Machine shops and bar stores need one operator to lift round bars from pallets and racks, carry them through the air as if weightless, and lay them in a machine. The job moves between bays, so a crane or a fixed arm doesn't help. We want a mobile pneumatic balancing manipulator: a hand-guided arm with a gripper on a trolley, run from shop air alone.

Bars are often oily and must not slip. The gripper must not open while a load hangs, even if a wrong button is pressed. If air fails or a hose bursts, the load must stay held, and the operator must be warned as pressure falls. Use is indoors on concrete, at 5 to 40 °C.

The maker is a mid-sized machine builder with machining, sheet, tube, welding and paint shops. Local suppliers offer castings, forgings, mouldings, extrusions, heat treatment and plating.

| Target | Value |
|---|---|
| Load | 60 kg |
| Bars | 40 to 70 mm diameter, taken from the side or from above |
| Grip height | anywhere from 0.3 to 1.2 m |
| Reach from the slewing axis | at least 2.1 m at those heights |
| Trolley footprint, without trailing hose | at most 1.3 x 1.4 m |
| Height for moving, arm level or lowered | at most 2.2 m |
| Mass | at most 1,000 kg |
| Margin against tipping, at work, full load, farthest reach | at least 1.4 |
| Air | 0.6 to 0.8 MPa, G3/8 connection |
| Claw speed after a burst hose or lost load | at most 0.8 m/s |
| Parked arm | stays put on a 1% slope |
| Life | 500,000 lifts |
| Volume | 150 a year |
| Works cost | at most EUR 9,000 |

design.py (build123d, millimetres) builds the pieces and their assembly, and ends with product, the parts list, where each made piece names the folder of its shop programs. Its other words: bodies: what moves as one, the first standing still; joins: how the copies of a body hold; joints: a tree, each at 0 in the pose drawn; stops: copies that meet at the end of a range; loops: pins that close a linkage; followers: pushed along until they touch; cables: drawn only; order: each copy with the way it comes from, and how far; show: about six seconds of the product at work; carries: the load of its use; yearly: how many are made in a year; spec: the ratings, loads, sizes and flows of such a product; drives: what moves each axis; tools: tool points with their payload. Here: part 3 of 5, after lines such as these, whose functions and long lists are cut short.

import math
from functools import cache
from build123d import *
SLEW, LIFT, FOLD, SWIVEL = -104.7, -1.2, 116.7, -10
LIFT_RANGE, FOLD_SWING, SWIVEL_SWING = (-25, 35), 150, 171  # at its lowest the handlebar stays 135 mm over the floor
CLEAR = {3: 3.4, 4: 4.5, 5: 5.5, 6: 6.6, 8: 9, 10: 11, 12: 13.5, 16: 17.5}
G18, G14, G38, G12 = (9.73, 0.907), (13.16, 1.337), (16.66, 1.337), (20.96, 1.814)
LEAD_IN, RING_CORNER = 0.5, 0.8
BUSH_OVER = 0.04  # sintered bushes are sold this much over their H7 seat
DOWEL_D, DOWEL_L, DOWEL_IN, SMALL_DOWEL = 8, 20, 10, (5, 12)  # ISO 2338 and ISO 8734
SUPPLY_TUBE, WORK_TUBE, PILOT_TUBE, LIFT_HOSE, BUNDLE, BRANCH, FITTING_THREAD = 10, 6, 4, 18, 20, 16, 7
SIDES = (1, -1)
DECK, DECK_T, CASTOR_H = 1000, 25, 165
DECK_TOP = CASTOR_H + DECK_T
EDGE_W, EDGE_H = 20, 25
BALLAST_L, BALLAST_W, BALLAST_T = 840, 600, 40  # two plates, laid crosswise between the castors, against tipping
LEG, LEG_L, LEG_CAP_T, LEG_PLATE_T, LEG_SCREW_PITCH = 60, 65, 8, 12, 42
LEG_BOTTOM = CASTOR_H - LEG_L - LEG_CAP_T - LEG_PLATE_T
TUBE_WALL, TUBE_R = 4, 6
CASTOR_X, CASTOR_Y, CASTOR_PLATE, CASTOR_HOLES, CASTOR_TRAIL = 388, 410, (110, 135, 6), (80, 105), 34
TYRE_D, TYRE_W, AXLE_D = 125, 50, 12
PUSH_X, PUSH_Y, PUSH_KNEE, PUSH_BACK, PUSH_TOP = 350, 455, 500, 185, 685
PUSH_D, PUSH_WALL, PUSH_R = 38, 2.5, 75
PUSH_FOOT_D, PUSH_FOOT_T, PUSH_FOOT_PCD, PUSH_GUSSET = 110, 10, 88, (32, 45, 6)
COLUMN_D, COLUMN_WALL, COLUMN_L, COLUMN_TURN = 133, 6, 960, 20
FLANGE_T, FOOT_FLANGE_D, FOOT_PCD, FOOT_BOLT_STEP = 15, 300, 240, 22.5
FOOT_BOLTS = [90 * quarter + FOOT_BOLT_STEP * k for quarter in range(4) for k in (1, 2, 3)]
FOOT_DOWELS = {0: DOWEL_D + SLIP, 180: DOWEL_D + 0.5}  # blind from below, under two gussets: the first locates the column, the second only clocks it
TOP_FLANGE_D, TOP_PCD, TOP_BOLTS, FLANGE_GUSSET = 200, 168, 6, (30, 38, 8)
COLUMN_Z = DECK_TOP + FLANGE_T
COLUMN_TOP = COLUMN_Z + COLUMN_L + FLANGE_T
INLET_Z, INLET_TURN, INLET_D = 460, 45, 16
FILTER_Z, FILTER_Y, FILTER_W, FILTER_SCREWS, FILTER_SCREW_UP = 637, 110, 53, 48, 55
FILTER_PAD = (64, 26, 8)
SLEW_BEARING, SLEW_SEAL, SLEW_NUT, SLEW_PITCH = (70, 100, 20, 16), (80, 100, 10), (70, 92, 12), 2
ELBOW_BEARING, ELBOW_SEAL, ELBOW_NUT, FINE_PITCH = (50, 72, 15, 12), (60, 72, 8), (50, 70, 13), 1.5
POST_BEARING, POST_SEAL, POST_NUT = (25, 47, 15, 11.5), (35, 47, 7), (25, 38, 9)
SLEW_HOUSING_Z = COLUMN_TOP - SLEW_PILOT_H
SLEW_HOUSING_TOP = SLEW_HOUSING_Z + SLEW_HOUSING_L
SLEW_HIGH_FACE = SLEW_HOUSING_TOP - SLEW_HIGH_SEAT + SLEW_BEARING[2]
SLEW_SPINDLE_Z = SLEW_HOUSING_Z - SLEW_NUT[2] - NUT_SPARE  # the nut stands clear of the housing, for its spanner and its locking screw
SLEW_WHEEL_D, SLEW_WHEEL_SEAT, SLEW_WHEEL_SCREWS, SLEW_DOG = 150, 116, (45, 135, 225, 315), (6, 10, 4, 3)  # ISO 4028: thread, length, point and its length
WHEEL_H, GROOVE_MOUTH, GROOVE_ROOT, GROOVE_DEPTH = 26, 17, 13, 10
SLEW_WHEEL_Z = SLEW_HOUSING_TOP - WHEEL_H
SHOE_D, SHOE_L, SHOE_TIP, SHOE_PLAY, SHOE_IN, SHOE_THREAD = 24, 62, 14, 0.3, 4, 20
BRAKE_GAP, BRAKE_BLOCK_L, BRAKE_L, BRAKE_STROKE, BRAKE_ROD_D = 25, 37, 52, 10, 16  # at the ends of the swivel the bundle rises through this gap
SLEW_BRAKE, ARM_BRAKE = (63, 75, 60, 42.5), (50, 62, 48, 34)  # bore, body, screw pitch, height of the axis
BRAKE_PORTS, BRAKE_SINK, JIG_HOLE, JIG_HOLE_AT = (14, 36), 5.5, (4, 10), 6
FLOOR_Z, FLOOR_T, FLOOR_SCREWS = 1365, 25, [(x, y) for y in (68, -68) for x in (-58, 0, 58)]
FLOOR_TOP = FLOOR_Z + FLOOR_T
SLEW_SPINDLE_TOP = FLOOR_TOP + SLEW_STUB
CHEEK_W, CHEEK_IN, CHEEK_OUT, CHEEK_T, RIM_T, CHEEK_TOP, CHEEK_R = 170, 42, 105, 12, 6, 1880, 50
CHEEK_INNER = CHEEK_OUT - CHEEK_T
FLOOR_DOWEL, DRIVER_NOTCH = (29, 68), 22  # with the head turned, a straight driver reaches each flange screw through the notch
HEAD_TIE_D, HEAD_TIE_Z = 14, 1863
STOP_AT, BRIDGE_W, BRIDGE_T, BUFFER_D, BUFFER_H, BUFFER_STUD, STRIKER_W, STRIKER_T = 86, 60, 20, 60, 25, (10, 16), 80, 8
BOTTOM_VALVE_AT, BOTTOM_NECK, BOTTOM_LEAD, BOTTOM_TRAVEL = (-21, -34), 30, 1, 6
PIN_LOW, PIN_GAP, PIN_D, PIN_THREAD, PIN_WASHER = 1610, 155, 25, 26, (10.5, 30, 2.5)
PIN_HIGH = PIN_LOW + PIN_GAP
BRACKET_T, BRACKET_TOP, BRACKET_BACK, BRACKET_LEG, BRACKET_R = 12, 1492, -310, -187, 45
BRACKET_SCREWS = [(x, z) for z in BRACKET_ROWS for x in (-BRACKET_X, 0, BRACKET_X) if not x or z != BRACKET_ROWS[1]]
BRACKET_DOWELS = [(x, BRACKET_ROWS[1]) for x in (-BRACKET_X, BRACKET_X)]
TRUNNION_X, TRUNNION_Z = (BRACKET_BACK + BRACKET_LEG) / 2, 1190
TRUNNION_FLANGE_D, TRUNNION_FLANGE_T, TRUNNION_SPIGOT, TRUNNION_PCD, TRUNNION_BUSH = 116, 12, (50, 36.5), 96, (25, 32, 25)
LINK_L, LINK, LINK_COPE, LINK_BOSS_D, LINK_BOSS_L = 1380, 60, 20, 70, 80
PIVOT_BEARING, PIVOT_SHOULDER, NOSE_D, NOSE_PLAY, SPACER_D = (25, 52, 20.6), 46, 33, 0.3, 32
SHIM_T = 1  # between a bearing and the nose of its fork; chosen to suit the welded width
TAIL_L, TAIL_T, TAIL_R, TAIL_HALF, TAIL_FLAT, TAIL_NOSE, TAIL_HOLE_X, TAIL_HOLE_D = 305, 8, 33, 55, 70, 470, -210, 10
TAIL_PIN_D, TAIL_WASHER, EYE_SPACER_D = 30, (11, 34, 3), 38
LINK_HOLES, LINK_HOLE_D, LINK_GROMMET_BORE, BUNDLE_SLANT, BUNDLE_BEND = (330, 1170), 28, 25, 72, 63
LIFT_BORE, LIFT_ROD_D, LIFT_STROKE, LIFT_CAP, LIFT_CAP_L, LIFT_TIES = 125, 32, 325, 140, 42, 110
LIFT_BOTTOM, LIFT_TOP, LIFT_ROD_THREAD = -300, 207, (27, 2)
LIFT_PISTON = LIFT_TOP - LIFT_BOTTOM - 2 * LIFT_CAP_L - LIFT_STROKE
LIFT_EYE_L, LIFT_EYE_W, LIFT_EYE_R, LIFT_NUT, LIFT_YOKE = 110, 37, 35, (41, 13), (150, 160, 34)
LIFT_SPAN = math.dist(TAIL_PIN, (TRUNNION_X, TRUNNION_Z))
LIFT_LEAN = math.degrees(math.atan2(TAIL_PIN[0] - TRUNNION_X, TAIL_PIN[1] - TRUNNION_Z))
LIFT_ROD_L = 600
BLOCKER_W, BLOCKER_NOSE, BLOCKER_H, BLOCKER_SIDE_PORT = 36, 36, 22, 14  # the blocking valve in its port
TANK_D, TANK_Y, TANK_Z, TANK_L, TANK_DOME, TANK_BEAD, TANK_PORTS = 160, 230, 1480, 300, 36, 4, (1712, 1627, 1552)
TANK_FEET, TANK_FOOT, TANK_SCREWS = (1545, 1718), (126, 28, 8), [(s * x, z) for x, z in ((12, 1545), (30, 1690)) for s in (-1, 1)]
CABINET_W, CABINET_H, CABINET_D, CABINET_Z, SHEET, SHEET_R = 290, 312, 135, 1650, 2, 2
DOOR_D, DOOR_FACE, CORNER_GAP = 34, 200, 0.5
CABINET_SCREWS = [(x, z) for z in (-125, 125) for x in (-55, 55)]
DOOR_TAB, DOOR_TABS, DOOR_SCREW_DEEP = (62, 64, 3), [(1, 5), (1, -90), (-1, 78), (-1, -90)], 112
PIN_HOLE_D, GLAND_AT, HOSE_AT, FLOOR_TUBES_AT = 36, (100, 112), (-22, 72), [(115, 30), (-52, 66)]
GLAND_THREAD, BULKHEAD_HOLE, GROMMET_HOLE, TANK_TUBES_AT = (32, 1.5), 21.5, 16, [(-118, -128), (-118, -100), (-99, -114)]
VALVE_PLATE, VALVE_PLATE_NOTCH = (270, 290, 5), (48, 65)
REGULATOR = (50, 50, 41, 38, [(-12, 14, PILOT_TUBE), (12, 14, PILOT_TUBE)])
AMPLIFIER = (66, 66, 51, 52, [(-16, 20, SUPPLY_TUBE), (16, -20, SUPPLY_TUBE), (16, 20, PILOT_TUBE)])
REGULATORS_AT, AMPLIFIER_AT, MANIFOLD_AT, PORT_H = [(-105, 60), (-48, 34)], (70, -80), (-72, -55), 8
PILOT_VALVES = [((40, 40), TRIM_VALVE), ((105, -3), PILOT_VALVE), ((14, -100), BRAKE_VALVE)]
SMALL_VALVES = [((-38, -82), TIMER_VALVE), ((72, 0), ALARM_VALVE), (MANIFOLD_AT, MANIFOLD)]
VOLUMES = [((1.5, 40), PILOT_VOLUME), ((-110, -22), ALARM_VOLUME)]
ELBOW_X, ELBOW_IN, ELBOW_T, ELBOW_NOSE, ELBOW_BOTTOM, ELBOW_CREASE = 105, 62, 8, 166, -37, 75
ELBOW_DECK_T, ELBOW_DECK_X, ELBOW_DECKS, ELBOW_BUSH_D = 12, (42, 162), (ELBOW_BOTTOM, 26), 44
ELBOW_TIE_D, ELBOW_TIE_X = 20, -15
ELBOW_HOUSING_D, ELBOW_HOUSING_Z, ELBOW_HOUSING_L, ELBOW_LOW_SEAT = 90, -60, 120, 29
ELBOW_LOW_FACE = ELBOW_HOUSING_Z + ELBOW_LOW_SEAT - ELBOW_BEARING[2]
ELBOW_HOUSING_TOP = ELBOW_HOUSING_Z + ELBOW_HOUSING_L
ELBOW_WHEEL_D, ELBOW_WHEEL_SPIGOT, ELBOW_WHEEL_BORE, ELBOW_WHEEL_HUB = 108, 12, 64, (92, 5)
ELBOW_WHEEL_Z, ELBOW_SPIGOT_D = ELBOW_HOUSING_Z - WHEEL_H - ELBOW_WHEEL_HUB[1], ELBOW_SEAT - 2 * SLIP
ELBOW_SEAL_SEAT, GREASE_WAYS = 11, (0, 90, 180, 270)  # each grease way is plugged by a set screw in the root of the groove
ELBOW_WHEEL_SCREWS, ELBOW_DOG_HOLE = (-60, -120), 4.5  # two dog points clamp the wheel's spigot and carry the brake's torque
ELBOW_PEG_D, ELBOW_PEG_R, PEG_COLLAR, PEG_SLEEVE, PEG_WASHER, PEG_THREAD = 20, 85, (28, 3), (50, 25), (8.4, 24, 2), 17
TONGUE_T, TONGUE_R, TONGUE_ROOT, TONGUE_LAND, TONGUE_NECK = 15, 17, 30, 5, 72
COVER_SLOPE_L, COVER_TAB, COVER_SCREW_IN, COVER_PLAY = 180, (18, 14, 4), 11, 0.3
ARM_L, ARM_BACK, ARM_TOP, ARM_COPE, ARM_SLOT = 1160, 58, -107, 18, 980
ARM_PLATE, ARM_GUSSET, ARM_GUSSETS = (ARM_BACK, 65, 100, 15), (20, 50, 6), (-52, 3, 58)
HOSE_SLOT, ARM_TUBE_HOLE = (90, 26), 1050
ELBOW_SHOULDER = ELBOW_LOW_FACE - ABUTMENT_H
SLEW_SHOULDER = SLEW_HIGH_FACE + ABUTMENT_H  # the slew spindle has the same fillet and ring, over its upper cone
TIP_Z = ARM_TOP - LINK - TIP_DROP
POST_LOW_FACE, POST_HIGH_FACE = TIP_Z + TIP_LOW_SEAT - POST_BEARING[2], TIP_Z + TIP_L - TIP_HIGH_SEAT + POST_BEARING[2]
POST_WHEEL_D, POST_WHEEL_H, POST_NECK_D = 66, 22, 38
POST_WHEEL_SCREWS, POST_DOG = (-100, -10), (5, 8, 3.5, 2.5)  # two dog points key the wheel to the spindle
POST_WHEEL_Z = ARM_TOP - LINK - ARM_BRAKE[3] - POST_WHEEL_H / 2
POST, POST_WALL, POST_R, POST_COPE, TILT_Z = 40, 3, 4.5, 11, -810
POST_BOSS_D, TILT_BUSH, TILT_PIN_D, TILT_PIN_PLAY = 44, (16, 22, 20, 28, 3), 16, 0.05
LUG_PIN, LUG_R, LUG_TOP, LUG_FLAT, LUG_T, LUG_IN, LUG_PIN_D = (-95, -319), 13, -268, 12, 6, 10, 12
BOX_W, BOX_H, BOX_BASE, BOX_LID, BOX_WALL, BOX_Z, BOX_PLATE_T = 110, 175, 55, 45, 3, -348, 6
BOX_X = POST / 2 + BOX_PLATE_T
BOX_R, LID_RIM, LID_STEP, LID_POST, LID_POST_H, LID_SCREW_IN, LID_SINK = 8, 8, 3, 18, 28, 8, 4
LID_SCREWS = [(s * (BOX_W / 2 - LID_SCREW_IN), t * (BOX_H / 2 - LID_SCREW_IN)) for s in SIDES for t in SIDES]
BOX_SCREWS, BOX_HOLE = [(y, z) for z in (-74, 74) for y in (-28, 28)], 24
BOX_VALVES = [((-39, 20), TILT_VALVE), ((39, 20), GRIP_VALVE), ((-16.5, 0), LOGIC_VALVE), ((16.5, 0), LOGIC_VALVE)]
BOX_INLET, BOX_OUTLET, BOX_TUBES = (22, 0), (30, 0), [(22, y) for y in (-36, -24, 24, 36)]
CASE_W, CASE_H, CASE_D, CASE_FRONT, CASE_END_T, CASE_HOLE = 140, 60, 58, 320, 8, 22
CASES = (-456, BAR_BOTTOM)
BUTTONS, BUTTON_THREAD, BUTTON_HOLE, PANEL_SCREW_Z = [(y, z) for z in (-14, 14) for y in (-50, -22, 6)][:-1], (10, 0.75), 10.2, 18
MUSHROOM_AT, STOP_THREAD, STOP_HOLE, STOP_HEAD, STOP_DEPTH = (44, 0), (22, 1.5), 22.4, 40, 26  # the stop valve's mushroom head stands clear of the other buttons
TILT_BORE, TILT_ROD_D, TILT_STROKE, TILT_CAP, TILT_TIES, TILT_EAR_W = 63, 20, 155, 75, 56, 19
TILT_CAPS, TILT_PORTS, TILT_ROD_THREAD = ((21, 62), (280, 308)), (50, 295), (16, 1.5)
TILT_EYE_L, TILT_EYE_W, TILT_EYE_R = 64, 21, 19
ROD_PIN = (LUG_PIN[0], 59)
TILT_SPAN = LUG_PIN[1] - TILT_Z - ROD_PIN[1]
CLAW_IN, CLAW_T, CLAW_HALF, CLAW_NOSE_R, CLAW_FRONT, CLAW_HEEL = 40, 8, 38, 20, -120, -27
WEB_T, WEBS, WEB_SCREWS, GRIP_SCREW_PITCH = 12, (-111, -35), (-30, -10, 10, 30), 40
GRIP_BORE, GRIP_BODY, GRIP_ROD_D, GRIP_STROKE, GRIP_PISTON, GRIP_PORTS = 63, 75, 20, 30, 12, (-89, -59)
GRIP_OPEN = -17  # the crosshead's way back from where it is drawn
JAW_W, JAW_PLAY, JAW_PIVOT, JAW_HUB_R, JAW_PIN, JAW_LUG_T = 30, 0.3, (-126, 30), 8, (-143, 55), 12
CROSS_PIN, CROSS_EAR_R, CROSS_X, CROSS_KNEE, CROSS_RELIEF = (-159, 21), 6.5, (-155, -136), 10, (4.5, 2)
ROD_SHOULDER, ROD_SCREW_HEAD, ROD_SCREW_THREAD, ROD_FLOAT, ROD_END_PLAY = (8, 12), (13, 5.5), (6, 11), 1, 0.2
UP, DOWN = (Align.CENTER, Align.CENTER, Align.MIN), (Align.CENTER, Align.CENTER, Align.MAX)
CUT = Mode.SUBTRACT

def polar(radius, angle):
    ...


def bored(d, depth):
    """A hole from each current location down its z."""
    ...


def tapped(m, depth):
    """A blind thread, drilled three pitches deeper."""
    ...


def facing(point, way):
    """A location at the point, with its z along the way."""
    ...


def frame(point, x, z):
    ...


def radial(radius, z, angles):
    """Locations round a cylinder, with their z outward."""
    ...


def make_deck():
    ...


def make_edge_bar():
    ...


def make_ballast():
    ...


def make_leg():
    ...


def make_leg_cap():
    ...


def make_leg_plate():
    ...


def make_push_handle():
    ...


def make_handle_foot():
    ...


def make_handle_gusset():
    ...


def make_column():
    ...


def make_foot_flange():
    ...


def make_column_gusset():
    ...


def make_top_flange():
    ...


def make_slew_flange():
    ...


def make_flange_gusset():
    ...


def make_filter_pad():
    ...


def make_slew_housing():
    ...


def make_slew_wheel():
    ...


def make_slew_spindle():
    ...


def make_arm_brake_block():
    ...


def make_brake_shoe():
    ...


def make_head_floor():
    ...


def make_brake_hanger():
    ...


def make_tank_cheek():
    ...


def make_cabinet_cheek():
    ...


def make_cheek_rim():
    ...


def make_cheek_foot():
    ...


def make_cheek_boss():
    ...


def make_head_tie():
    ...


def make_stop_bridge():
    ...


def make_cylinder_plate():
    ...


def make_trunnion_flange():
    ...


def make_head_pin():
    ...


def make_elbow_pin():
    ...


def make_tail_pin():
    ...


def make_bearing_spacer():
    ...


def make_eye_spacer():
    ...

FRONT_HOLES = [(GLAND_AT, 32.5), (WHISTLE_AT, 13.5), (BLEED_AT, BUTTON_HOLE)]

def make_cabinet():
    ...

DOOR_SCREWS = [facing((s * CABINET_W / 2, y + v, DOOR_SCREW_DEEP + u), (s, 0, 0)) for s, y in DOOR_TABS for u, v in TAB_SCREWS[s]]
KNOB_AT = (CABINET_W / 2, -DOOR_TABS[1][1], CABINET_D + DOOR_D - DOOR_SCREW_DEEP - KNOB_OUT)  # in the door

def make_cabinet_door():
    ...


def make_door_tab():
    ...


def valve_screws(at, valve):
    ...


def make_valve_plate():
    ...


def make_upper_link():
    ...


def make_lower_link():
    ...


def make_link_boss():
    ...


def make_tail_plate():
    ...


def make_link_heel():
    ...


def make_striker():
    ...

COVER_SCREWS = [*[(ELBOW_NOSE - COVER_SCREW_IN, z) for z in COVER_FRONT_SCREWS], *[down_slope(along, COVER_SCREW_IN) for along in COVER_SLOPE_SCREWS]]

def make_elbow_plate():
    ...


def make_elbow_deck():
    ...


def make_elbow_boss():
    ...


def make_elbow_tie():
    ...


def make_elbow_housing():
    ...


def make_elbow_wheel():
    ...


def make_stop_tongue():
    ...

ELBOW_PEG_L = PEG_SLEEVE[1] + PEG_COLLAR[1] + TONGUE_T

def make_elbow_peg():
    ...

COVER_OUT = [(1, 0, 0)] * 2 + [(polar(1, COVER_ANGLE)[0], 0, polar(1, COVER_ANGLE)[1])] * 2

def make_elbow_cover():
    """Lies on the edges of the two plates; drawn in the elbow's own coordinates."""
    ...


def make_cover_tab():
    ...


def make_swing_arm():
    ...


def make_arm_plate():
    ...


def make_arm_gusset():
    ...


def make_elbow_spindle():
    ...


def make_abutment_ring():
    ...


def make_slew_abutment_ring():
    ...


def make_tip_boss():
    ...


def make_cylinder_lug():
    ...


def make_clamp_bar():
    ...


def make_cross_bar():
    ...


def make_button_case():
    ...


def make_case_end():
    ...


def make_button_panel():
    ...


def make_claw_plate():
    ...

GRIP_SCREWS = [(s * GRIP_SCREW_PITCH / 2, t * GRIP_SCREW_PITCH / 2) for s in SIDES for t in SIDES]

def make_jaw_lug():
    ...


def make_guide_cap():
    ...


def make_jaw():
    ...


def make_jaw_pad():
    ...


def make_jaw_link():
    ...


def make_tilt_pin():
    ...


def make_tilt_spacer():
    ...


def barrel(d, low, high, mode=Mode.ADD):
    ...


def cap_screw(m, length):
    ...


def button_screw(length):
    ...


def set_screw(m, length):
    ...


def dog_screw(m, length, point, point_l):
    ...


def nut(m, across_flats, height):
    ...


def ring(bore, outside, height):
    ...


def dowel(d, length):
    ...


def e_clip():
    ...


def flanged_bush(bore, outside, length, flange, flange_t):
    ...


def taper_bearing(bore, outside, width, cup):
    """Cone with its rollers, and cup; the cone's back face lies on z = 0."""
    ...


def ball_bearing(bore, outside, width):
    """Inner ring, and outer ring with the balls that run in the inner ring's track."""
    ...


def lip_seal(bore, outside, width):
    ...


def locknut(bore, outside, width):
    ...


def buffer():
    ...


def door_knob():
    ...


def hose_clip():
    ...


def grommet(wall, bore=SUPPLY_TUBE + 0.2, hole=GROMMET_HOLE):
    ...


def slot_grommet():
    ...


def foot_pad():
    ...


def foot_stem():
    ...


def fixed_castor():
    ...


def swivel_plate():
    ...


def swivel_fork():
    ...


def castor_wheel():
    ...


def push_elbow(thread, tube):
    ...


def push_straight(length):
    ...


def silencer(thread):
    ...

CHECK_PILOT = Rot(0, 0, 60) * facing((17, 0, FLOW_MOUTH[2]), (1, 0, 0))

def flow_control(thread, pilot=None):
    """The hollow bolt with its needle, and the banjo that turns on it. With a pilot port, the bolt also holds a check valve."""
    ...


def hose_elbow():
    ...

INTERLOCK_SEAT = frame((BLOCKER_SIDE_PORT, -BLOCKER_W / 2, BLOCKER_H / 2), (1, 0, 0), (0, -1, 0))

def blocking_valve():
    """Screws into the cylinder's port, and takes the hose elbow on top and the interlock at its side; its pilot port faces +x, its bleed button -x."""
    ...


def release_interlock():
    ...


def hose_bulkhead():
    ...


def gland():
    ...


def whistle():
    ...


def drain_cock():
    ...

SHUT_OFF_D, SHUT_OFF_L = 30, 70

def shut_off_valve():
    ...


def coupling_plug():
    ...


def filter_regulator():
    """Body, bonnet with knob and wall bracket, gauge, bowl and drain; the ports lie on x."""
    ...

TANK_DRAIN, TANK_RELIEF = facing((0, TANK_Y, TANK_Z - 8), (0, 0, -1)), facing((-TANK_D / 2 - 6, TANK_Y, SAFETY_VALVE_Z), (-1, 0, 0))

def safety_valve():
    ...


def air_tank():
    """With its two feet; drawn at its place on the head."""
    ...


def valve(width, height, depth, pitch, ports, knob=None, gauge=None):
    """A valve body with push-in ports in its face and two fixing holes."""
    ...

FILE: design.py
def valve_box():
    """Base and screwed lid of the grey box; its back lies on XY."""
    with BuildPart() as base:
        Box(BOX_W, BOX_H, BOX_BASE, align=UP)
        fillet(base.edges().filter_by(Axis.Z), BOX_R)
        offset(amount=-BOX_WALL, openings=base.faces().sort_by(Axis.Z)[-1])
        with Locations(*[(*at, BOX_BASE) for at in LID_SCREWS]):
            Cylinder(LID_SCREW_IN - 2, BOX_BASE, align=DOWN)
            bored(4, 14)
        with Locations(*BOX_SCREWS, *[hole for valve in BOX_VALVES for hole in valve_screws(*valve)]):
            Hole(CLEAR[4] / 2)
        for end, (z, x), d in ((1, BOX_INLET, BOX_HOLE), (-1, BOX_OUTLET, BOX_HOLE), *[(-1, at, WORK_TUBE + 1) for at in BOX_TUBES]):
            with Locations(facing((x, end * BOX_H / 2, z), (0, end, 0))):
                bored(d, BOX_WALL)
        chamfer(base.faces().sort_by(Axis.Z)[-1].outer_wire().edges(), 2 * LEAD_IN)
    with BuildPart() as lid:
        with BuildSketch(Plane.XY.offset(BOX_BASE)) as dome:
            Rectangle(BOX_W - 2 * LID_STEP, BOX_H - 2 * LID_STEP)
            with GridLocations(BOX_W, BOX_H, 2, 2):
                Rectangle(2 * LID_POST - 4, 2 * LID_POST - 4, mode=CUT)
            fillet(dome.vertices(), 4)
        extrude(amount=BOX_LID)
        fillet(lid.edges().group_by(Axis.Z)[-1], 3)
        with BuildSketch(Plane.XY.offset(BOX_BASE)) as posts:
            RectangleRounded(BOX_W, BOX_H, BOX_R)
            Rectangle(BOX_W, BOX_H - 2 * LID_POST, mode=CUT)
            Rectangle(BOX_W - 2 * LID_POST, BOX_H, mode=CUT)
        extrude(posts.sketch, LID_POST_H)
        with BuildSketch(Plane.XY.offset(BOX_BASE)) as rim:
            RectangleRounded(BOX_W, BOX_H, BOX_R)
        extrude(rim.sketch, LID_RIM)
        with BuildSketch(Plane.XY.offset(BOX_BASE)) as room:
            Rectangle(BOX_W - 2 * (LID_STEP + BOX_WALL), BOX_H - 2 * (LID_STEP + BOX_WALL))
            with GridLocations(BOX_W, BOX_H, 2, 2):
                Rectangle(2 * (LID_POST + 2), 2 * (LID_POST + 2), mode=CUT)
        extrude(room.sketch, BOX_LID - BOX_WALL, mode=CUT)
        with Locations(*[(*at, BOX_BASE + LID_POST_H) for at in LID_SCREWS]):
            CounterBoreHole(CLEAR[4] / 2, 8 / 2, LID_SINK)
    return base.part, lid.part


BUTTON_PORTS = (-3.5, 3.5)


def button_valve():
    with BuildPart() as body:
        barrel(15, -24, 0)
        barrel(BUTTON_THREAD[0], 0, 9)
        barrel(7, 9, 14)
        with Locations(*[(x, 0) for x in BUTTON_PORTS]):
            barrel(PILOT_TUBE + 0.1, -24, -14, CUT)
    return body.part


def stop_valve():
    """Its collar lies on the panel's front, at z = 0; its locknut goes on from behind."""
    with BuildPart() as body:
        barrel(STOP_THREAD[0], -STOP_DEPTH, 0)
        barrel(29, 0, 14)
        barrel(STOP_HEAD, 14, 26)
        fillet(body.edges().group_by(Axis.Z)[-1], 5)
        with Locations(*[(x, 0) for x in BUTTON_PORTS]):
            barrel(PILOT_TUBE + 0.1, -STOP_DEPTH, 10 - STOP_DEPTH, CUT)
    return body.part


def bottom_valve():
    """Body, with its shoulder at z = 0, and plunger, standing out."""
    collar = BOTTOM_NECK - 4
    with BuildPart() as body:
        barrel(15, -24, 0)
        barrel(BUTTON_THREAD[0], 0, BOTTOM_NECK)
        barrel(6.1, collar - 3 - BOTTOM_TRAVEL, collar, CUT)
        barrel(4.1, collar, BOTTOM_NECK, CUT)
        with Locations(*[(x, 0) for x in BUTTON_PORTS]):
            barrel(PILOT_TUBE + 0.1, -24, -14, CUT)
    with BuildPart() as plunger:
        barrel(6, collar - 3, collar)
        barrel(4, collar, BRIDGE_T + BUFFER_H + BOTTOM_LEAD)
    return body.part, plunger.part


# Cylinders, along z

def compact_cylinder(bore, size, pitch, _):
    """A brake cylinder: body from its front face back, and rod drawn in."""
    front, room, piston = 10, 30, 30 - BRAKE_STROKE
    out = BRAKE_GAP + BRAKE_BLOCK_L + SHOE_IN - SHOE_L
    with BuildPart() as body:
        Box(size, size, BRAKE_L, align=UP)
        fillet(body.edges().filter_by(Axis.Z), 4)
        with PolarLocations(size / 2, 4), GridLocations(0, size / 2.5, 1, 2):
            Box(6, 4, BRAKE_L, align=UP, mode=CUT)
        barrel(bore, front, front + room, CUT)
        barrel(BRAKE_ROD_D + 0.1, 0, front, CUT)
        with Locations((0, 0, BRAKE_L)), GridLocations(pitch, pitch, 2, 2):
            CounterBoreHole(CLEAR[5] / 2, 9 / 2, BRAKE_SINK)
        with Locations(*[facing((0, size / 2, z), (0, 1, 0)) for z in BRAKE_PORTS]):
            Cylinder(7, 1.5, align=UP)
            with Locations((0, 0, 1.5)):
                bored(G18[0], size / 3)
    with BuildPart() as rod:
        barrel(bore - 0.1, front + room - piston, front + room)
        barrel(BRAKE_ROD_D, -out, front + room)
        barrel(10, -out - SHOE_THREAD, -out)
    return body.part, rod.part


def tie_rod_frame(cap, spans, ties, tie_d, corner):
    """Square end caps on four tie rods."""
    for low, high in spans:
        with BuildSketch(Plane.XY.offset(low), mode=Mode.PRIVATE) as section:
            RectangleRounded(cap, cap, corner)
        extrude(section.sketch, high - low)
    with GridLocations(ties, ties, 2, 2):
        barrel(tie_d, spans[0][1], spans[-1][0])


def lift_cylinder():
    """Caps with tie rods and trunnion, barrel, and rod with piston from the eye's middle."""
    low, high = LIFT_BOTTOM + LIFT_CAP_L, LIFT_TOP - LIFT_CAP_L
    with BuildPart() as frame:
        tie_rod_frame(LIFT_CAP, [(LIFT_BOTTOM, low), (high, LIFT_TOP)], LIFT_TIES, 12, 8)
        barrel(60, LIFT_TOP, LIFT_TOP + 50)
        Box(*LIFT_YOKE)
        Cylinder((TRUNNION_BUSH[0] - 0.06) / 2, LIFT_YOKE[1] + 2 * TRUNNION_BUSH[2], rotation=(90, 0, 0))
        barrel(LIFT_BORE + 7, low, high, CUT)
        barrel(LIFT_ROD_D + 0.1, high, LIFT_TOP + 50, CUT)
        for z, way in ((LIFT_BOTTOM + LIFT_CAP_L / 2, 1), (LIFT_TOP - LIFT_CAP_L / 2, -1)):
            with Locations(facing((-LIFT_CAP / 2, 0, z), (-1, 0, 0))):
                bored(G12[0], 30)
            with Locations(facing((-LIFT_CAP / 2 + 23, 0, z), (0, 0, -way))):
                bored(12, LIFT_CAP_L / 2)
    with BuildPart() as tube:
        barrel(LIFT_BORE + 7, low, high)
        Hole(LIFT_BORE / 2)
    with BuildPart() as rod:
        barrel(LIFT_BORE - 0.1, -LIFT_ROD_L - LIFT_PISTON / 2, -LIFT_ROD_L + LIFT_PISTON / 2)
        barrel(LIFT_ROD_D, -LIFT_ROD_L, -LIFT_EYE_L - LIFT_NUT[1] - 3)
        barrel(LIFT_ROD_THREAD[0], -LIFT_ROD_L, 40 - LIFT_EYE_L)
    return frame.part, tube.part, rod.part


def rod_eye(bore, radius, width, length, thread, shank):
    """Its pin lies along y at the origin, its thread below."""
    with BuildPart() as eye:
        Cylinder(radius, width - 4, rotation=(90, 0, 0))
        Cylinder(bore / 2 + 3, width, rotation=(90, 0, 0))
        with Locations((0, 0, -length)):
            Cylinder(shank / 2, length - radius - 3, align=UP)
            Box(shank - 4, width - 4.5, length - radius / 2, align=UP)
        Cylinder(bore / 2, shank + width, rotation=(90, 0, 0), mode=CUT)
        barrel(thread, -length, -radius - 12, CUT)
    return eye.part


def tilt_cylinder():
    """Caps with tie rods and ear, barrel, and rod drawn in."""
    (back, low), (high, front) = TILT_CAPS
    with BuildPart() as frame:
        tie_rod_frame(TILT_CAP, TILT_CAPS, TILT_TIES, 8, 6)
        with GridLocations(TILT_TIES, TILT_TIES, 2, 2):
            barrel(13, back - 7, back)
        Cylinder(LUG_R, TILT_EAR_W, rotation=(90, 0, 0))
        Box(2 * LUG_R - 1, TILT_EAR_W, back, align=UP)
        Cylinder(LUG_PIN_D / 2, TILT_CAP, rotation=(90, 0, 0), mode=CUT)
        barrel(36, front, front + 18)
        barrel(TILT_ROD_D + 0.1, high, front + 18, CUT)
        for z, end in zip(TILT_PORTS, (low, high)):
            with Locations(facing((0, TILT_CAP / 2, z), (0, 1, 0))):
                bored(G38[0], 18)
            with Locations((0, TILT_CAP / 2 - 14, 0)):
                barrel(6, min(z, end), max(z, end), CUT)
    with BuildPart() as tube:
        barrel(TILT_BORE + 5, low, high)
        barrel(TILT_BORE, low, high, CUT)
    with BuildPart() as rod:
        barrel(TILT_BORE - 0.1, low, high - TILT_STROKE)
        barrel(TILT_ROD_D, low, TILT_SPAN - TILT_EYE_L - 22)
        barrel(TILT_ROD_THREAD[0], low, TILT_SPAN - TILT_EYE_L + 24)
    return frame.part, tube.part, rod.part


def grip_cylinder():
    """Body and rod, along the claw's x."""
    front, back, middle = WEBS[0] + WEB_T / 2, WEBS[1] - WEB_T / 2, sum(GRIP_PORTS) / 2
    piston = middle + GRIP_STROKE / 2 + GRIP_OPEN
    with BuildPart() as body:
        with BuildSketch(Plane.YZ.offset(front)):
            RectangleRounded(GRIP_BODY, GRIP_BODY, 6)
        extrude(amount=back - front)
        with Locations(facing((middle, 0, 0), (1, 0, 0))):
            Cylinder(GRIP_BORE / 2, GRIP_STROKE + GRIP_PISTON, mode=CUT)
            bored(GRIP_ROD_D + 0.1, middle - front)
        with Locations(*[facing((back, y, z), (1, 0, 0)) for y, z in GRIP_SCREWS]):
            bored(6, 11)
        with Locations(*[facing((x, 0, -GRIP_BODY / 2), (0, 0, -1)) for x in GRIP_PORTS]):
            bored(G14[0], 9)
    with BuildPart() as rod:
        with Locations(facing((piston, 0, 0), (1, 0, 0))):
            Cylinder((GRIP_BORE - 0.1) / 2, GRIP_PISTON)
            Cylinder(GRIP_ROD_D / 2, piston - CROSS_X[1], align=DOWN)
        with Locations(facing((CROSS_X[1], 0, 0), (-1, 0, 0))):
            tapped(ROD_SCREW_THREAD[0], ROD_SCREW_THREAD[1] + 2)
    return body.part, rod.part



def side(s, inner, thick):
    """Stands a flat piece up on side s, with its inner face that far from the middle."""
    return Pos(0, inner + thick if s > 0 else -inner, 0) * UPRIGHT


def outward(s, x, y, z):
    return facing((x, s * y, z), (0, s, 0))


def inward(s, x, y, z):
    return facing((x, s * y, z), (0, -s, 0))


def turn(angle, radius=0, z=0):
    return Rot(0, 0, angle) * Pos(radius, 0, z)


def across(x, y=0, z=0):
    """A flat piece that faces +x, with its x along y."""
    return frame((x, y, z), (0, 1, 0), (1, 0, 0))


FLOOR, UPRIGHT, FLIP = Location(), Rot(90, 0, 0), Rot(180, 0, 0)
CORNERS = [turn(45 + 90 * k, DECK / math.sqrt(2)) for k in range(4)]
CASTORS = [Pos(s * CASTOR_X, t * CASTOR_Y, CASTOR_H) for t in (-1, 1) for s in SIDES]
AXLES = [castor * Pos(0, trail, TYRE_D / 2 - CASTOR_H) for castor, trail in zip(CASTORS, (0, 0, CASTOR_TRAIL, CASTOR_TRAIL))]
PUSH_FEET = [Pos(s * PUSH_X, PUSH_Y, DECK_TOP) for s in SIDES]
COLUMN = Rot(0, 0, COLUMN_TURN)
INLET = turn(INLET_TURN) * facing((COLUMN_D / 2, 0, INLET_Z), (1, 0, 0))
FILTER = Pos(0, -FILTER_Y, FILTER_Z)
FILTER_IN, FILTER_OUT = (FILTER * frame((s * (FILTER_W / 2 + 3), 0, 0), (0, 0, -1), (s, 0, 0)) for s in (-1, 1))
SHUT_OFF = facing((-300, 700, SHUT_OFF_D / 2), (1, 0, 0))
HEAD = Rot(0, 0, SLEW)
UPPER, LOWER = (HEAD * Pos(0, 0, z) * Rot(0, -LIFT, 0) for z in (PIN_HIGH, PIN_LOW))
BUFFERS = [HEAD * Pos(0, 0, PIN_LOW) * Rot(0, -angle, 0) * Pos(s * STOP_AT, 0, -LINK / 2 - STRIKER_T - BUFFER_H) for angle, s in zip(LIFT_RANGE, SIDES)]
BOTTOM_VALVE = BUFFERS[0] * Pos(*BOTTOM_VALVE_AT, -BRIDGE_T)
LIFTER = HEAD * Pos(TRUNNION_X, 0, TRUNNION_Z) * Rot(0, LIFT_LEAN, 0)
LIFT_EYE = LIFTER * Pos(0, 0, LIFT_SPAN)
LIFT_PORT = LIFTER * frame((-LIFT_CAP / 2, 0, LIFT_TOP - LIFT_CAP_L / 2), (0, -3, -4), (-1, 0, 0))
HOSE_PORT, INTERLOCK = LIFT_PORT * Pos(0, 0, BLOCKER_H), LIFT_PORT * INTERLOCK_SEAT

ROTARY, SUPPLY_PORT = HEAD * Pos(0, 0, SLEW_SPINDLE_Z) * FLIP, HEAD * turn(180, 0, SLEW_SPINDLE_TOP)
TANK_ELBOWS = [HEAD * frame((0, TANK_Y + TANK_D / 2 + 6, z), (-1, 0, 0), (0, 1, 0)) for z in TANK_PORTS]
CABINET = HEAD * Pos(0, -CHEEK_OUT, CABINET_Z) * UPRIGHT
VALVES = CABINET * Pos(0, 0, SHEET + VALVE_PLATE[2])
GLAND, WHISTLE, BLEED = (CABINET * facing((CABINET_W / 2, y, z), (1, 0, 0)) for (z, y), _ in FRONT_HOLES)
BULKHEAD, BRAKE_OUTLET, LIFT_OUTLET = (CABINET * facing((x, -CABINET_H / 2, z), (0, -1, 0)) for x, z in (HOSE_AT, *FLOOR_TUBES_AT))
DOOR = CABINET * Pos(0, 0, CABINET_D + DOOR_D) * FLIP
TANK_INLETS = [CABINET * Pos(x, y, SHEET) for x, y in TANK_TUBES_AT]
ELBOW = HEAD * Pos(polar(LINK_L, LIFT)[0], 0, PIN_LOW + polar(LINK_L, LIFT)[1])
ELBOW_AXIS = ELBOW * Pos(ELBOW_X, 0, 0)
PEG_END = ELBOW_AXIS * Pos(-ELBOW_PEG_R, 0, ELBOW_BOTTOM - ELBOW_PEG_L)
GREASE_PLUGS = [ELBOW_AXIS * place for place in radial(ELBOW_WHEEL_D / 2 - GROOVE_DEPTH - 0.5, ELBOW_HOUSING_Z - WHEEL_H / 2, GREASE_WAYS)]
ELBOW_DOGS = [ELBOW_AXIS * place for place in radial(ELBOW_SPIGOT_D / 2 + SLEW_DOG[1] - SLEW_DOG[3], ELBOW_HOUSING_Z + ELBOW_WHEEL_SPIGOT / 2, ELBOW_WHEEL_SCREWS)]
ARM = ELBOW_AXIS * Rot(0, 0, FOLD)
TIP = ARM * Pos(ARM_L, 0, 0)
ARM_OUTLET = ARM * outward(1, ARM_TUBE_HOLE, LINK / 2, ARM_TOP - LINK / 2)
HOSE_CLIP = ARM * frame((ARM_SLOT + 36, 0, ARM_TOP + 20), (-5, 0, 4), (4, 0, 5))
TOOL = TIP * Rot(0, 0, SWIVEL)
BOX = TOOL * across(BOX_X, 0, BOX_Z)
BOX_ENDS = [BOX * outward(s, x, BOX_H / 2, z) for s, (z, x) in zip(SIDES, (BOX_INLET, BOX_OUTLET))]
PANELS = [TOOL * across(CASE_FRONT, 0, z) for z in CASES]
TILTER = TOOL * Pos(LUG_PIN[0], 0, LUG_PIN[1]) * FLIP
TILT_EYE = TILTER * Pos(0, 0, TILT_SPAN)
CLAW = TOOL * Pos(0, 0, TILT_Z)
TILT_PIN_ENDS = [CLAW * outward(s, x, CLAW_IN + CLAW_T, z) for s in SIDES for x, z in ((0, 0), ROD_PIN)]
JAWS = [CLAW * Rot(90 * s, 0, 0) for s in SIDES]
JAW_LINK = Pos((Vector(*JAW_PIN) + Vector(*CROSS_PIN)) / 2) * Rot(0, 0, math.degrees(math.atan2(JAW_PIN[1] - CROSS_PIN[1], JAW_PIN[0] - CROSS_PIN[0])))
LUG_OUT = JAW_W / 2 + JAW_PLAY + JAW_LUG_T
CENTRE_PAD = CLAW * frame((CROSS_X[0], 0, 0), (0, 0, 1), (-1, 0, 0))
FLOW_CONTROLS = [*[TILTER * frame((0, TILT_CAP / 2, z), way, (0, 1, 0)) for z, way in zip(TILT_PORTS, ((0, 0, 1), (1, 0, 0)))],
                 *[CLAW * frame((x, 0, -GRIP_BODY / 2), polar(1, 60), (0, 0, -1)) for x in GRIP_PORTS]]
PIVOTS = [UPPER, LOWER, UPPER * Pos(LINK_L, 0, 0), LOWER * Pos(LINK_L, 0, 0)]
PIN_ENDS = [pivot * outward(s, 0, half, 0) for pivot, half in zip([*PIVOTS, LIFT_EYE], (CHEEK_OUT, CHEEK_OUT, ELBOW_IN + ELBOW_T, ELBOW_IN + ELBOW_T, LINK / 2 + TAIL_T)) for s in SIDES]
# Each brake's frame stands on the rim of its wheel, with x outward
BRAKES = [HEAD * Pos(SLEW_WHEEL_D / 2, 0, SLEW_WHEEL_Z + WHEEL_H / 2) * FLIP, ARM * Pos(ELBOW_WHEEL_D / 2, 0, ARM_TOP + ARM_BRAKE[3]),
          TIP * Pos(-POST_WHEEL_D / 2, 0, POST_WHEEL_Z + POST_WHEEL_H / 2) * Rot(0, 180, 0)]
BRAKE_SIZES = (SLEW_BRAKE, ARM_BRAKE, ARM_BRAKE)
BRAKE_CYLINDERS = [brake * frame((BRAKE_GAP + BRAKE_BLOCK_L, 0, 0), (0, 0, s), (1, 0, 0)) for brake, s in zip(BRAKES, (-1, 1, -1))]
BRAKE_OFF, BRAKE_ON = ([cylinder * frame((0, size[1] / 2 + 1.5, z), way, (0, 1, 0)) for cylinder, size, way in zip(BRAKE_CYLINDERS, BRAKE_SIZES, ((1, 0, 0), (-2, 0, -3), (1, 0, 0)))] for z in BRAKE_PORTS)

if __name__ == "__main__":
    leg, leg_cap, leg_plate, edge_bar, handle_foot, handle_gusset = make_leg(), make_leg_cap(), make_leg_plate(), make_edge_bar(), make_handle_foot(), make_handle_gusset()
    column_gusset, flange_gusset, arm_gusset, shoe, arm_block = make_column_gusset(), make_flange_gusset(), make_arm_gusset(), make_brake_shoe(), make_arm_brake_block()
    cheek_rim, cheek_foot, cheek_boss, cylinder_plate, trunnion_flange = make_cheek_rim(), make_cheek_foot(), make_cheek_boss(), make_cylinder_plate(), make_trunnion_flange()
    link_boss, tail_plate, head_pin, elbow_pin, bearing_spacer, eye_spacer = make_link_boss(), make_tail_plate(), make_head_pin(), make_elbow_pin(), make_bearing_spacer(), make_eye_spacer()
    elbow_plate, elbow_deck, elbow_boss, door_tab, lug, clamp_bar = make_elbow_plate(), make_elbow_deck(), make_elbow_boss(), make_door_tab(), make_cylinder_lug(), make_clamp_bar()
    cross_bar, case, case_end, panel, claw_plate = make_cross_bar(), make_button_case(), make_case_end(), make_button_panel(), make_claw_plate()
    jaw, jaw_lug, jaw_link, jaw_pad, tilt_pin, tilt_spacer = make_jaw(), make_jaw_lug(), make_jaw_link(), make_jaw_pad(), make_tilt_pin(), make_tilt_spacer()
    pad_disc, stem, castor, castor_plate, fork, tyre = foot_pad(), foot_stem(), fixed_castor(), swivel_plate(), swivel_fork(), castor_wheel()
    slew_bearing, elbow_bearing, post_bearing = (taper_bearing(*size) for size in (SLEW_BEARING, ELBOW_BEARING, POST_BEARING))
    inner_ring, outer_ring = ball_bearing(*PIVOT_BEARING)
    slew_brake, arm_brake, lifter, tilter, gripper = compact_cylinder(*SLEW_BRAKE), compact_cylinder(*ARM_BRAKE), lift_cylinder(), tilt_cylinder(), grip_cylinder()
    tilt_flow, grip_flow, grip_check, bottom = flow_control(G38), flow_control(G14), flow_control(G14, CHECK_PILOT), bottom_valve()
    ballast, guide_cap, stop, stop_nut = make_ballast(), make_guide_cap(), stop_valve(), nut(STOP_THREAD[0], 27, 5)
    filter_parts, box_parts, supply_elbow, pilot_elbow = filter_regulator(), valve_box(), push_elbow(G38, SUPPLY_TUBE), push_elbow(G18, PILOT_TUBE)
    regulator, button, button_nut, stop_bridge, striker = valve(*REGULATOR, (30, 48), 23), button_valve(), nut(BUTTON_THREAD[0], 16, 5), make_stop_bridge(), make_striker()
    cabinet_valves = [VALVES * Pos(*at) * valve(*size) for at, size in (*PILOT_VALVES, *SMALL_VALVES, *VOLUMES)]
    box_valves = [BOX * Pos(*at, BOX_WALL) * valve(*size) for at, size in BOX_VALVES]
    bumper, sheet_grommet, wheel_screw, grub, bush, clip = buffer(), grommet(SHEET), dog_screw(*SLEW_DOG), dog_screw(*POST_DOG), flanged_bush(*TILT_BUSH), e_clip()
    link_grommet, box_grommet, case_grommet, cover_tab = grommet(TUBE_WALL, LINK_GROMMET_BORE, LINK_HOLE_D), grommet(BOX_WALL, BUNDLE + 0.2, BOX_HOLE), grommet(SHEET, BRANCH + 2, CASE_HOLE), make_cover_tab()
    slew_seats = [Pos(0, 0, SLEW_HOUSING_Z), Pos(0, 0, SLEW_HIGH_FACE) * FLIP]
    elbow_seats = [ELBOW_AXIS * Pos(0, 0, ELBOW_LOW_FACE), ELBOW_AXIS * Pos(0, 0, ELBOW_HOUSING_TOP) * FLIP]
    post_seats = [TIP * Pos(0, 0, POST_LOW_FACE), TIP * Pos(0, 0, POST_HIGH_FACE) * FLIP]
    pivot_seats = [pivot * inward(s, 0, LINK_BOSS_L / 2, 0) for pivot in PIVOTS for s in SIDES]
    trunnions = [HEAD * side(s, CHEEK_OUT, BRACKET_T) * Pos(TRUNNION_X, TRUNNION_Z, BRACKET_T / 2) * Rot(90 + 90 * s, 0, 0) * Pos(0, 0, BRACKET_T / 2 - TRUNNION_SPIGOT[1]) for s in SIDES]

    assembly = Compound(children=[
        Pos(0, 0, CASTOR_H) * make_deck(),  # Deck-1
        *[turn(90 * k, 0, CASTOR_H - (k + 1) * BALLAST_T) * ballast for k in range(2)],  # Ballast
        *[turn(90 * k) * Pos(0, (DECK - EDGE_W) / 2, CASTOR_H - EDGE_H / 2) * edge_bar for k in range(4)],  # Edge bar
        *[corner * Pos(0, 0, CASTOR_H - LEG_L) * leg for corner in CORNERS],  # Leg
        *[corner * Pos(0, 0, LEG_BOTTOM + LEG_PLATE_T) * leg_cap for corner in CORNERS],  # Leg cap
        *[corner * Pos(0, 0, LEG_BOTTOM) * leg_plate for corner in CORNERS],  # Leg plate
        *[corner * hole * Pos(0, 0, LEG_BOTTOM) * FLIP * cap_screw(6, 20) for corner in CORNERS for hole in GridLocations(LEG_SCREW_PITCH, LEG_SCREW_PITCH, 2, 2)],  # Leg screw
        *[corner * pad_disc for corner in CORNERS],  # Foot pad
        *[corner * stem for corner in CORNERS],  # Foot spindle
        *[place * castor for place in CASTORS[:2]],  # Fixed castor
        *[axle * Rot(0, 90, 0) * tyre for axle in AXLES[:2]],  # Front wheel
        *[place * castor_plate for place in CASTORS[2:]],  # Castor plate
        *[place * fork for place in CASTORS[2:]],  # Castor fork
        *[axle * Rot(0, 90, 0) * tyre for axle in AXLES[2:]],  # Rear wheel
        *[place * hole * Pos(0, 0, -CASTOR_PLATE[2]) * FLIP * cap_screw(10, 20) for place in CASTORS for hole in GridLocations(*CASTOR_HOLES, 2, 2)],  # Castor screw
        *[foot * handle_foot for foot in PUSH_FEET],  # Handle foot
        Pos(0, PUSH_Y, DECK_TOP + PUSH_FOOT_T) * make_push_handle(),  # Push handle-1
        *[foot * turn(90 * k, PUSH_D / 2, PUSH_FOOT_T) * UPRIGHT * handle_gusset for foot in PUSH_FEET for k in range(4)],  # Handle gusset
        *[foot * turn(45 + 90 * k, PUSH_FOOT_PCD / 2, PUSH_FOOT_T) * cap_screw(8, 20) for foot in PUSH_FEET for k in range(4)],  # Handle screw

        COLUMN * Pos(0, 0, DECK_TOP) * make_foot_flange(),  # Foot flange-1
        turn(INLET_TURN, 0, COLUMN_Z) * make_column(),  # Column-1
        *[COLUMN * turn(90 * k, COLUMN_D / 2, COLUMN_Z) * UPRIGHT * column_gusset for k in range(4)],  # Column gusset
        COLUMN * Pos(0, 0, COLUMN_TOP - FLANGE_T) * make_top_flange(),  # Top flange-1
        *[COLUMN * turn(360 * k / TOP_BOLTS, COLUMN_D / 2, COLUMN_TOP + s * FLANGE_T) * Rot(90 * s, 0, 0) * flange_gusset for s in (-1, 1) for k in range(TOP_BOLTS)],  # Flange gusset
        *[COLUMN * turn(angle, FOOT_PCD / 2, COLUMN_Z) * cap_screw(16, 35) for angle in FOOT_BOLTS],  # Column screw
        *[COLUMN * turn(angle, FOOT_PCD / 2, DECK_TOP - DOWEL_IN) * dowel(DOWEL_D, DOWEL_L) for angle in FOOT_DOWELS],  # Column dowel
        Pos(0, -COLUMN_D / 2, FILTER_Z + FILTER_SCREW_UP) * UPRIGHT * make_filter_pad(),  # Filter pad-1
        FILTER * filter_parts[0],  # Filter body-1
        FILTER * filter_parts[1],  # Filter bonnet-1
        FILTER * filter_parts[2],  # Filter gauge-1
        FILTER * filter_parts[3],  # Filter dial-1
        FILTER * filter_parts[4],  # Filter bowl-1
        FILTER * filter_parts[5],  # Filter drain-1
        *[outward(-1, s * FILTER_SCREWS / 2, COLUMN_D / 2 + FILTER_PAD[2] + 2, FILTER_Z + FILTER_SCREW_UP) * cap_screw(6, 10) for s in SIDES],  # Filter screw
        FILTER_IN * supply_elbow,  # Supply elbow-1
        FILTER_OUT * push_straight(24),  # Supply fitting-1
        INLET * grommet(COLUMN_WALL + 1),  # Column grommet-1
        SHUT_OFF * shut_off_valve(),  # Shut-off valve-1
        SHUT_OFF * Pos(0, 0, SHUT_OFF_L) * coupling_plug(),  # Coupling plug-1

        COLUMN * Pos(0, 0, COLUMN_TOP) * make_slew_flange(),  # Slew flange-1
        Pos(0, 0, SLEW_HOUSING_Z) * make_slew_housing(),  # Slew housing-1
        *[COLUMN * turn(360 * (k + 0.5) / TOP_BOLTS, TOP_PCD / 2, COLUMN_TOP + FLANGE_T) * cap_screw(12, 30) for k in range(TOP_BOLTS)],  # Flange screw
        *[seat * slew_bearing[0] for seat in slew_seats],  # Slew cone
        *[seat * slew_bearing[1] for seat in slew_seats],  # Slew cup
        Pos(0, 0, SLEW_WHEEL_Z) * make_slew_wheel(),  # Slew wheel-1
        *[place * wheel_screw for place in radial(SLEW_WHEEL_SEAT / 2 + SLEW_DOG[1] - SLEW_DOG[3], SLEW_WHEEL_Z + WHEEL_H / 2, SLEW_WHEEL_SCREWS)],  # Wheel screw
        Pos(0, 0, SLEW_HOUSING_TOP) * FLIP * lip_seal(*SLEW_SEAL),  # Slew seal-1
        HEAD * Pos(0, 0, SLEW_SPINDLE_Z) * make_slew_spindle(),  # Slew spindle-1
        HEAD * Pos(0, 0, SLEW_SHOULDER) * FLIP * make_slew_abutment_ring(),  # Slew abutment ring-1
        HEAD * Pos(0, 0, SLEW_HOUSING_Z) * FLIP * locknut(*SLEW_NUT),  # Slew locknut-1
        ROTARY * push_straight(48),  # Rotary fitting-1
        SUPPLY_PORT * supply_elbow,  # Supply elbow-2

        HEAD * Pos(0, 0, FLOOR_Z) * make_head_floor(),  # Head floor-1
        HEAD * Pos(CHEEK_W / 2, 0, SLEW_WHEEL_Z + WHEEL_H / 2 + SLEW_BRAKE[3]) * make_brake_hanger(),  # Brake hanger-1
        HEAD * side(1, CHEEK_INNER, CHEEK_T) * make_tank_cheek(),  # Tank cheek-1
        HEAD * side(-1, CHEEK_INNER, CHEEK_T) * make_cabinet_cheek(),  # Cabinet cheek-1
        *[HEAD * side(s, CHEEK_IN, CHEEK_INNER - CHEEK_IN) * cheek_rim for s in SIDES],  # Cheek rim
        *[HEAD * turn(90 - 90 * s, 0, FLOOR_TOP) * cheek_foot for s in SIDES],  # Cheek foot
        *[HEAD * inward(s, 0, CHEEK_INNER, z) * cheek_boss for s in SIDES for z in (PIN_HIGH, PIN_LOW)],  # Cheek boss
        HEAD * Pos(0, 0, HEAD_TIE_Z) * UPRIGHT * make_head_tie(),  # Head tie-1
        *[place * Pos(0, 0, -BRIDGE_T) * stop_bridge for place in BUFFERS],  # Stop bridge
        *[place * bumper for place in BUFFERS],  # Buffer
        BOTTOM_VALVE * bottom[0],  # Bottom valve-1
        BOTTOM_VALVE * bottom[1],  # Bottom plunger-1
        BOTTOM_VALVE * Pos(0, 0, BRIDGE_T) * button_nut,  # Bottom valve nut-1
        *[HEAD * Pos(x, y, FLOOR_Z) * FLIP * cap_screw(12, 40) for x, y in FLOOR_SCREWS],  # Floor screw
        *[HEAD * Pos(s * FLOOR_DOWEL[0], s * FLOOR_DOWEL[1], FLOOR_TOP - DOWEL_IN) * dowel(DOWEL_D, DOWEL_L) for s in SIDES],  # Floor dowel
        *[HEAD * side(s, CHEEK_OUT, BRACKET_T) * cylinder_plate for s in SIDES],  # Cylinder plate
        *[HEAD * outward(s, x, CHEEK_OUT + BRACKET_T, z) * cap_screw(10, 25) for s in SIDES for x, z in BRACKET_SCREWS],  # Plate screw
        *[HEAD * outward(s, x, CHEEK_INNER, z) * dowel(DOWEL_D, DOWEL_L) for s in SIDES for x, z in BRACKET_DOWELS],  # Plate dowel
        *[place * trunnion_flange for place in trunnions],  # Trunnion flange
        *[place * ring(TRUNNION_BUSH[0], TRUNNION_BUSH[1] + BUSH_OVER, TRUNNION_BUSH[2]) for place in trunnions],  # Trunnion bush
        *[place * turn(45 + 90 * k, TRUNNION_PCD / 2, TRUNNION_SPIGOT[1] + TRUNNION_FLANGE_T) * cap_screw(8, 25) for place in trunnions for k in range(4)],  # Trunnion screw
        LIFTER * lifter[0],  # Lift cylinder-1
        LIFTER * lifter[1],  # Lift barrel-1
        LIFT_EYE * lifter[2],  # Lift rod-1
        LIFT_EYE * Pos(0, 0, -LIFT_EYE_L - LIFT_NUT[1]) * nut(LIFT_ROD_THREAD[0], *LIFT_NUT),  # Lift rod nut-1
        LIFT_EYE * rod_eye(TAIL_PIN_D + 0.05, LIFT_EYE_R, LIFT_EYE_W, LIFT_EYE_L, LIFT_ROD_THREAD[0], 40),  # Lift rod eye-1
        LIFT_PORT * blocking_valve(),  # Blocking valve-1
        INTERLOCK * release_interlock(),  # Release interlock-1
        HOSE_PORT * hose_elbow(),  # Hose elbow-1
        LIFTER * facing((-LIFT_CAP / 2, 0, LIFT_BOTTOM + LIFT_CAP_L / 2), (-1, 0, 0)) * silencer(G12),  # Lift silencer-1

        HEAD * air_tank(),  # Air tank-1
        *[HEAD * inward(1, x, CHEEK_INNER, z) * cap_screw(8, 20) for x, z in TANK_SCREWS],  # Tank screw
        *[place * supply_elbow for place in TANK_ELBOWS[:2]],  # Supply elbow
        TANK_ELBOWS[2] * supply_elbow,  # Check valve-1
        HEAD * frame((0, TANK_Y, TANK_Z - 8), (0, 1, 0), (0, 0, -1)) * drain_cock(),  # Drain cock-1
        HEAD * TANK_RELIEF * safety_valve(),  # Safety valve-1
        CABINET * make_cabinet(),  # Cabinet-1
        DOOR * make_cabinet_door(),  # Cabinet door-1
        DOOR * facing(KNOB_AT, (1, 0, 0)) * door_knob(),  # Door knob-1
        *[CABINET * frame((s * (CABINET_W / 2 - SHEET), y, DOOR_SCREW_DEEP), (0, 0, 1), (-s, 0, 0)) * door_tab for s, y in DOOR_TABS],  # Door tab
        *[CABINET * place * button_screw(6) for place in DOOR_SCREWS],  # Door screw
        CABINET * Pos(0, 0, SHEET) * make_valve_plate(),  # Valve plate-1
        *[VALVES * Pos(*at) * cap_screw(8, 20) for at in CABINET_SCREWS],  # Cabinet screw
        *[VALVES * Pos(*at) * regulator for at in REGULATORS_AT],  # Balance regulator
        VALVES * Pos(*AMPLIFIER_AT) * valve(*AMPLIFIER, (40, 14)),  # Amplifier-1
        cabinet_valves[0],  # Trim valve-1
        cabinet_valves[1],  # Sensing valve-1
        cabinet_valves[2],  # Brake valve-1
        cabinet_valves[3],  # Release timer-1
        cabinet_valves[4],  # Alarm valve-1
        cabinet_valves[5],  # Manifold-1
        cabinet_valves[6],  # Pilot volume-1
        cabinet_valves[7],  # Alarm volume-1
        *[VALVES * Pos(*hole, REGULATOR[2]) * cap_screw(4, 45) for at in REGULATORS_AT for hole in valve_screws(at, REGULATOR)],  # Regulator screw
        *[VALVES * Pos(*hole, AMPLIFIER[2]) * cap_screw(4, 55) for hole in valve_screws(AMPLIFIER_AT, AMPLIFIER)],  # Amplifier screw
        *[VALVES * Pos(*hole, size[2]) * cap_screw(4, 55) for at, size in VOLUMES for hole in valve_screws(at, size)],  # Volume screw
        *[VALVES * Pos(*hole, size[2]) * cap_screw(4, 35) for at, size in PILOT_VALVES for hole in valve_screws(at, size)],  # Selector screw
        *[VALVES * Pos(*hole, size[2]) * cap_screw(4, 25) for at, size in SMALL_VALVES for hole in valve_screws(at, size)],  # Manifold screw
        GLAND * gland(),  # Gland-1
        GLAND * Pos(0, 0, -SHEET - 6) * nut(GLAND_THREAD[0], 36, 6),  # Gland nut-1
        WHISTLE * whistle(),  # Alarm whistle-1
        WHISTLE * Pos(0, 0, -SHEET - 5) * nut(G14[0], 17, 5),  # Whistle nut-1
        BLEED * Pos(0, 0, -SHEET) * button,  # Bleed valve-1
        BLEED * button_nut,  # Bleed valve nut-1
        BULKHEAD * hose_bulkhead(),  # Hose bulkhead-1
        BULKHEAD * Pos(0, 0, -SHEET - 6) * nut(G12[0], 27, 6),  # Bulkhead nut-1
        *[place * sheet_grommet for place in (*TANK_INLETS, BRAKE_OUTLET, LIFT_OUTLET)],  # Cabinet grommet

        UPPER * make_upper_link(),  # Upper link-1
        LOWER * make_lower_link(),  # Lower link-1
        *[LOWER * Pos(x, 0, -LINK / 2) * FLIP * link_grommet for x in LINK_HOLES],  # Link grommet
        *[UPPER * side(s, LINK / 2, TAIL_T) * tail_plate for s in SIDES],  # Tail plate
        LOWER * UPRIGHT * make_link_heel(),  # Link heel-1
        *[LOWER * Pos(s * STOP_AT, 0, -LINK / 2 - STRIKER_T) * striker for s in SIDES],  # Striker
        *[pivot * inward(1, 0, LINK_BOSS_L / 2, 0) * link_boss for pivot in PIVOTS],  # Link boss
        *[seat * inner_ring for seat in pivot_seats],  # Pivot inner ring
        *[seat * outer_ring for seat in pivot_seats],  # Pivot outer ring
        *[pivot * inward(1, 0, LINK_BOSS_L / 2 - PIVOT_BEARING[2], 0) * bearing_spacer for pivot in PIVOTS],  # Bearing spacer
        *[seat * FLIP * ring(PIN_D + 0.1, NOSE_D, SHIM_T) for seat in pivot_seats],  # Pivot shim
        *[pivot * UPRIGHT * head_pin for pivot in PIVOTS[:2]],  # Head pin
        *[pivot * UPRIGHT * elbow_pin for pivot in PIVOTS[2:]],  # Elbow pin
        LIFT_EYE * UPRIGHT * make_tail_pin(),  # Tail pin-1
        *[LIFT_EYE * outward(s, 0, LIFT_EYE_W / 2 + NOSE_PLAY, 0) * eye_spacer for s in SIDES],  # Eye spacer
        *[end * ring(*PIN_WASHER) for end in PIN_ENDS[:8]],  # Pin washer
        *[end * ring(*TAIL_WASHER) for end in PIN_ENDS[8:]],  # Tail washer
        *[end * Pos(0, 0, (PIN_WASHER if k < 8 else TAIL_WASHER)[2]) * cap_screw(10, 25) for k, end in enumerate(PIN_ENDS)],  # Pin screw

        *[ELBOW * side(s, ELBOW_IN, ELBOW_T) * elbow_plate for s in SIDES],  # Elbow plate
        *[ELBOW * inward(s, 0, ELBOW_IN, z) * elbow_boss for s in SIDES for z in (PIN_GAP, 0)],  # Elbow boss
        *[ELBOW_AXIS * Pos(0, 0, z) * elbow_deck for z in ELBOW_DECKS],  # Elbow deck
        ELBOW * Pos(ELBOW_TIE_X, 0, PIN_GAP / 2) * UPRIGHT * make_elbow_tie(),  # Elbow tie-1
        ELBOW_AXIS * Pos(0, 0, ELBOW_HOUSING_Z) * make_elbow_housing(),  # Elbow housing-1
        *[seat * elbow_bearing[0] for seat in elbow_seats],  # Elbow cone
        *[seat * elbow_bearing[1] for seat in elbow_seats],  # Elbow cup
        ELBOW_AXIS * Pos(0, 0, ELBOW_WHEEL_Z) * make_elbow_wheel(),  # Elbow wheel-1

        ELBOW_AXIS * Pos(0, 0, ELBOW_WHEEL_Z + ELBOW_SEAL_SEAT - ELBOW_SEAL[2]) * lip_seal(*ELBOW_SEAL),  # Elbow seal-1
        *[place * wheel_screw for place in ELBOW_DOGS],  # Elbow set screw
        *[place * set_screw(6, 6) for place in GREASE_PLUGS],  # Grease plug
        ELBOW_AXIS * Pos(0, 0, ELBOW_BOTTOM - TONGUE_T) * make_stop_tongue(),  # Stop tongue-1
        PEG_END * make_elbow_peg(),  # Elbow peg-1
        PEG_END * ring(ELBOW_PEG_D, *PEG_SLEEVE),  # Peg sleeve-1
        PEG_END * FLIP * ring(*PEG_WASHER),  # Peg washer-1
        PEG_END * FLIP * Pos(0, 0, PEG_WASHER[2]) * cap_screw(8, 16),  # Peg screw-1
        ELBOW * make_elbow_cover(),  # Elbow cover-1
        *[ELBOW * frame((x, s * (ELBOW_IN - COVER_PLAY - COVER_TAB[2] / 2), z), out, (0, s, 0)) * cover_tab for s in SIDES for (x, z), out in zip(COVER_SCREWS, COVER_OUT)],  # Cover tab
        *[ELBOW * outward(s, x, ELBOW_IN + ELBOW_T, z) * button_screw(16) for s in SIDES for x, z in COVER_SCREWS],  # Cover screw

        ARM * Pos(0, 0, ARM_TOP - LINK / 2) * make_swing_arm(),  # Swing arm-1
        ARM * Pos(0, 0, ARM_TOP) * make_arm_plate(),  # Arm plate-1
        *[ARM * frame((x, s * LINK / 2, ARM_TOP), (0, s, 0), (-s, 0, 0)) * arm_gusset for s in SIDES for x in ARM_GUSSETS],  # Arm gusset
        ARM * Pos(0, 0, ARM_TOP) * make_elbow_spindle(),  # Elbow spindle-1
        ARM * Pos(0, 0, ELBOW_SHOULDER) * make_abutment_ring(),  # Abutment ring-1
        ARM * Pos(0, 0, ELBOW_HOUSING_TOP) * locknut(*ELBOW_NUT),  # Elbow locknut-1
        TIP * Pos(0, 0, TIP_Z) * make_tip_boss(),  # Tip boss-1
        ARM_OUTLET * grommet(TUBE_WALL),  # Arm grommet-1
        ARM * Pos(ARM_SLOT, 0, ARM_TOP) * slot_grommet(),  # Slot grommet-1
        HOSE_CLIP * hose_clip(),  # Hose clip-1
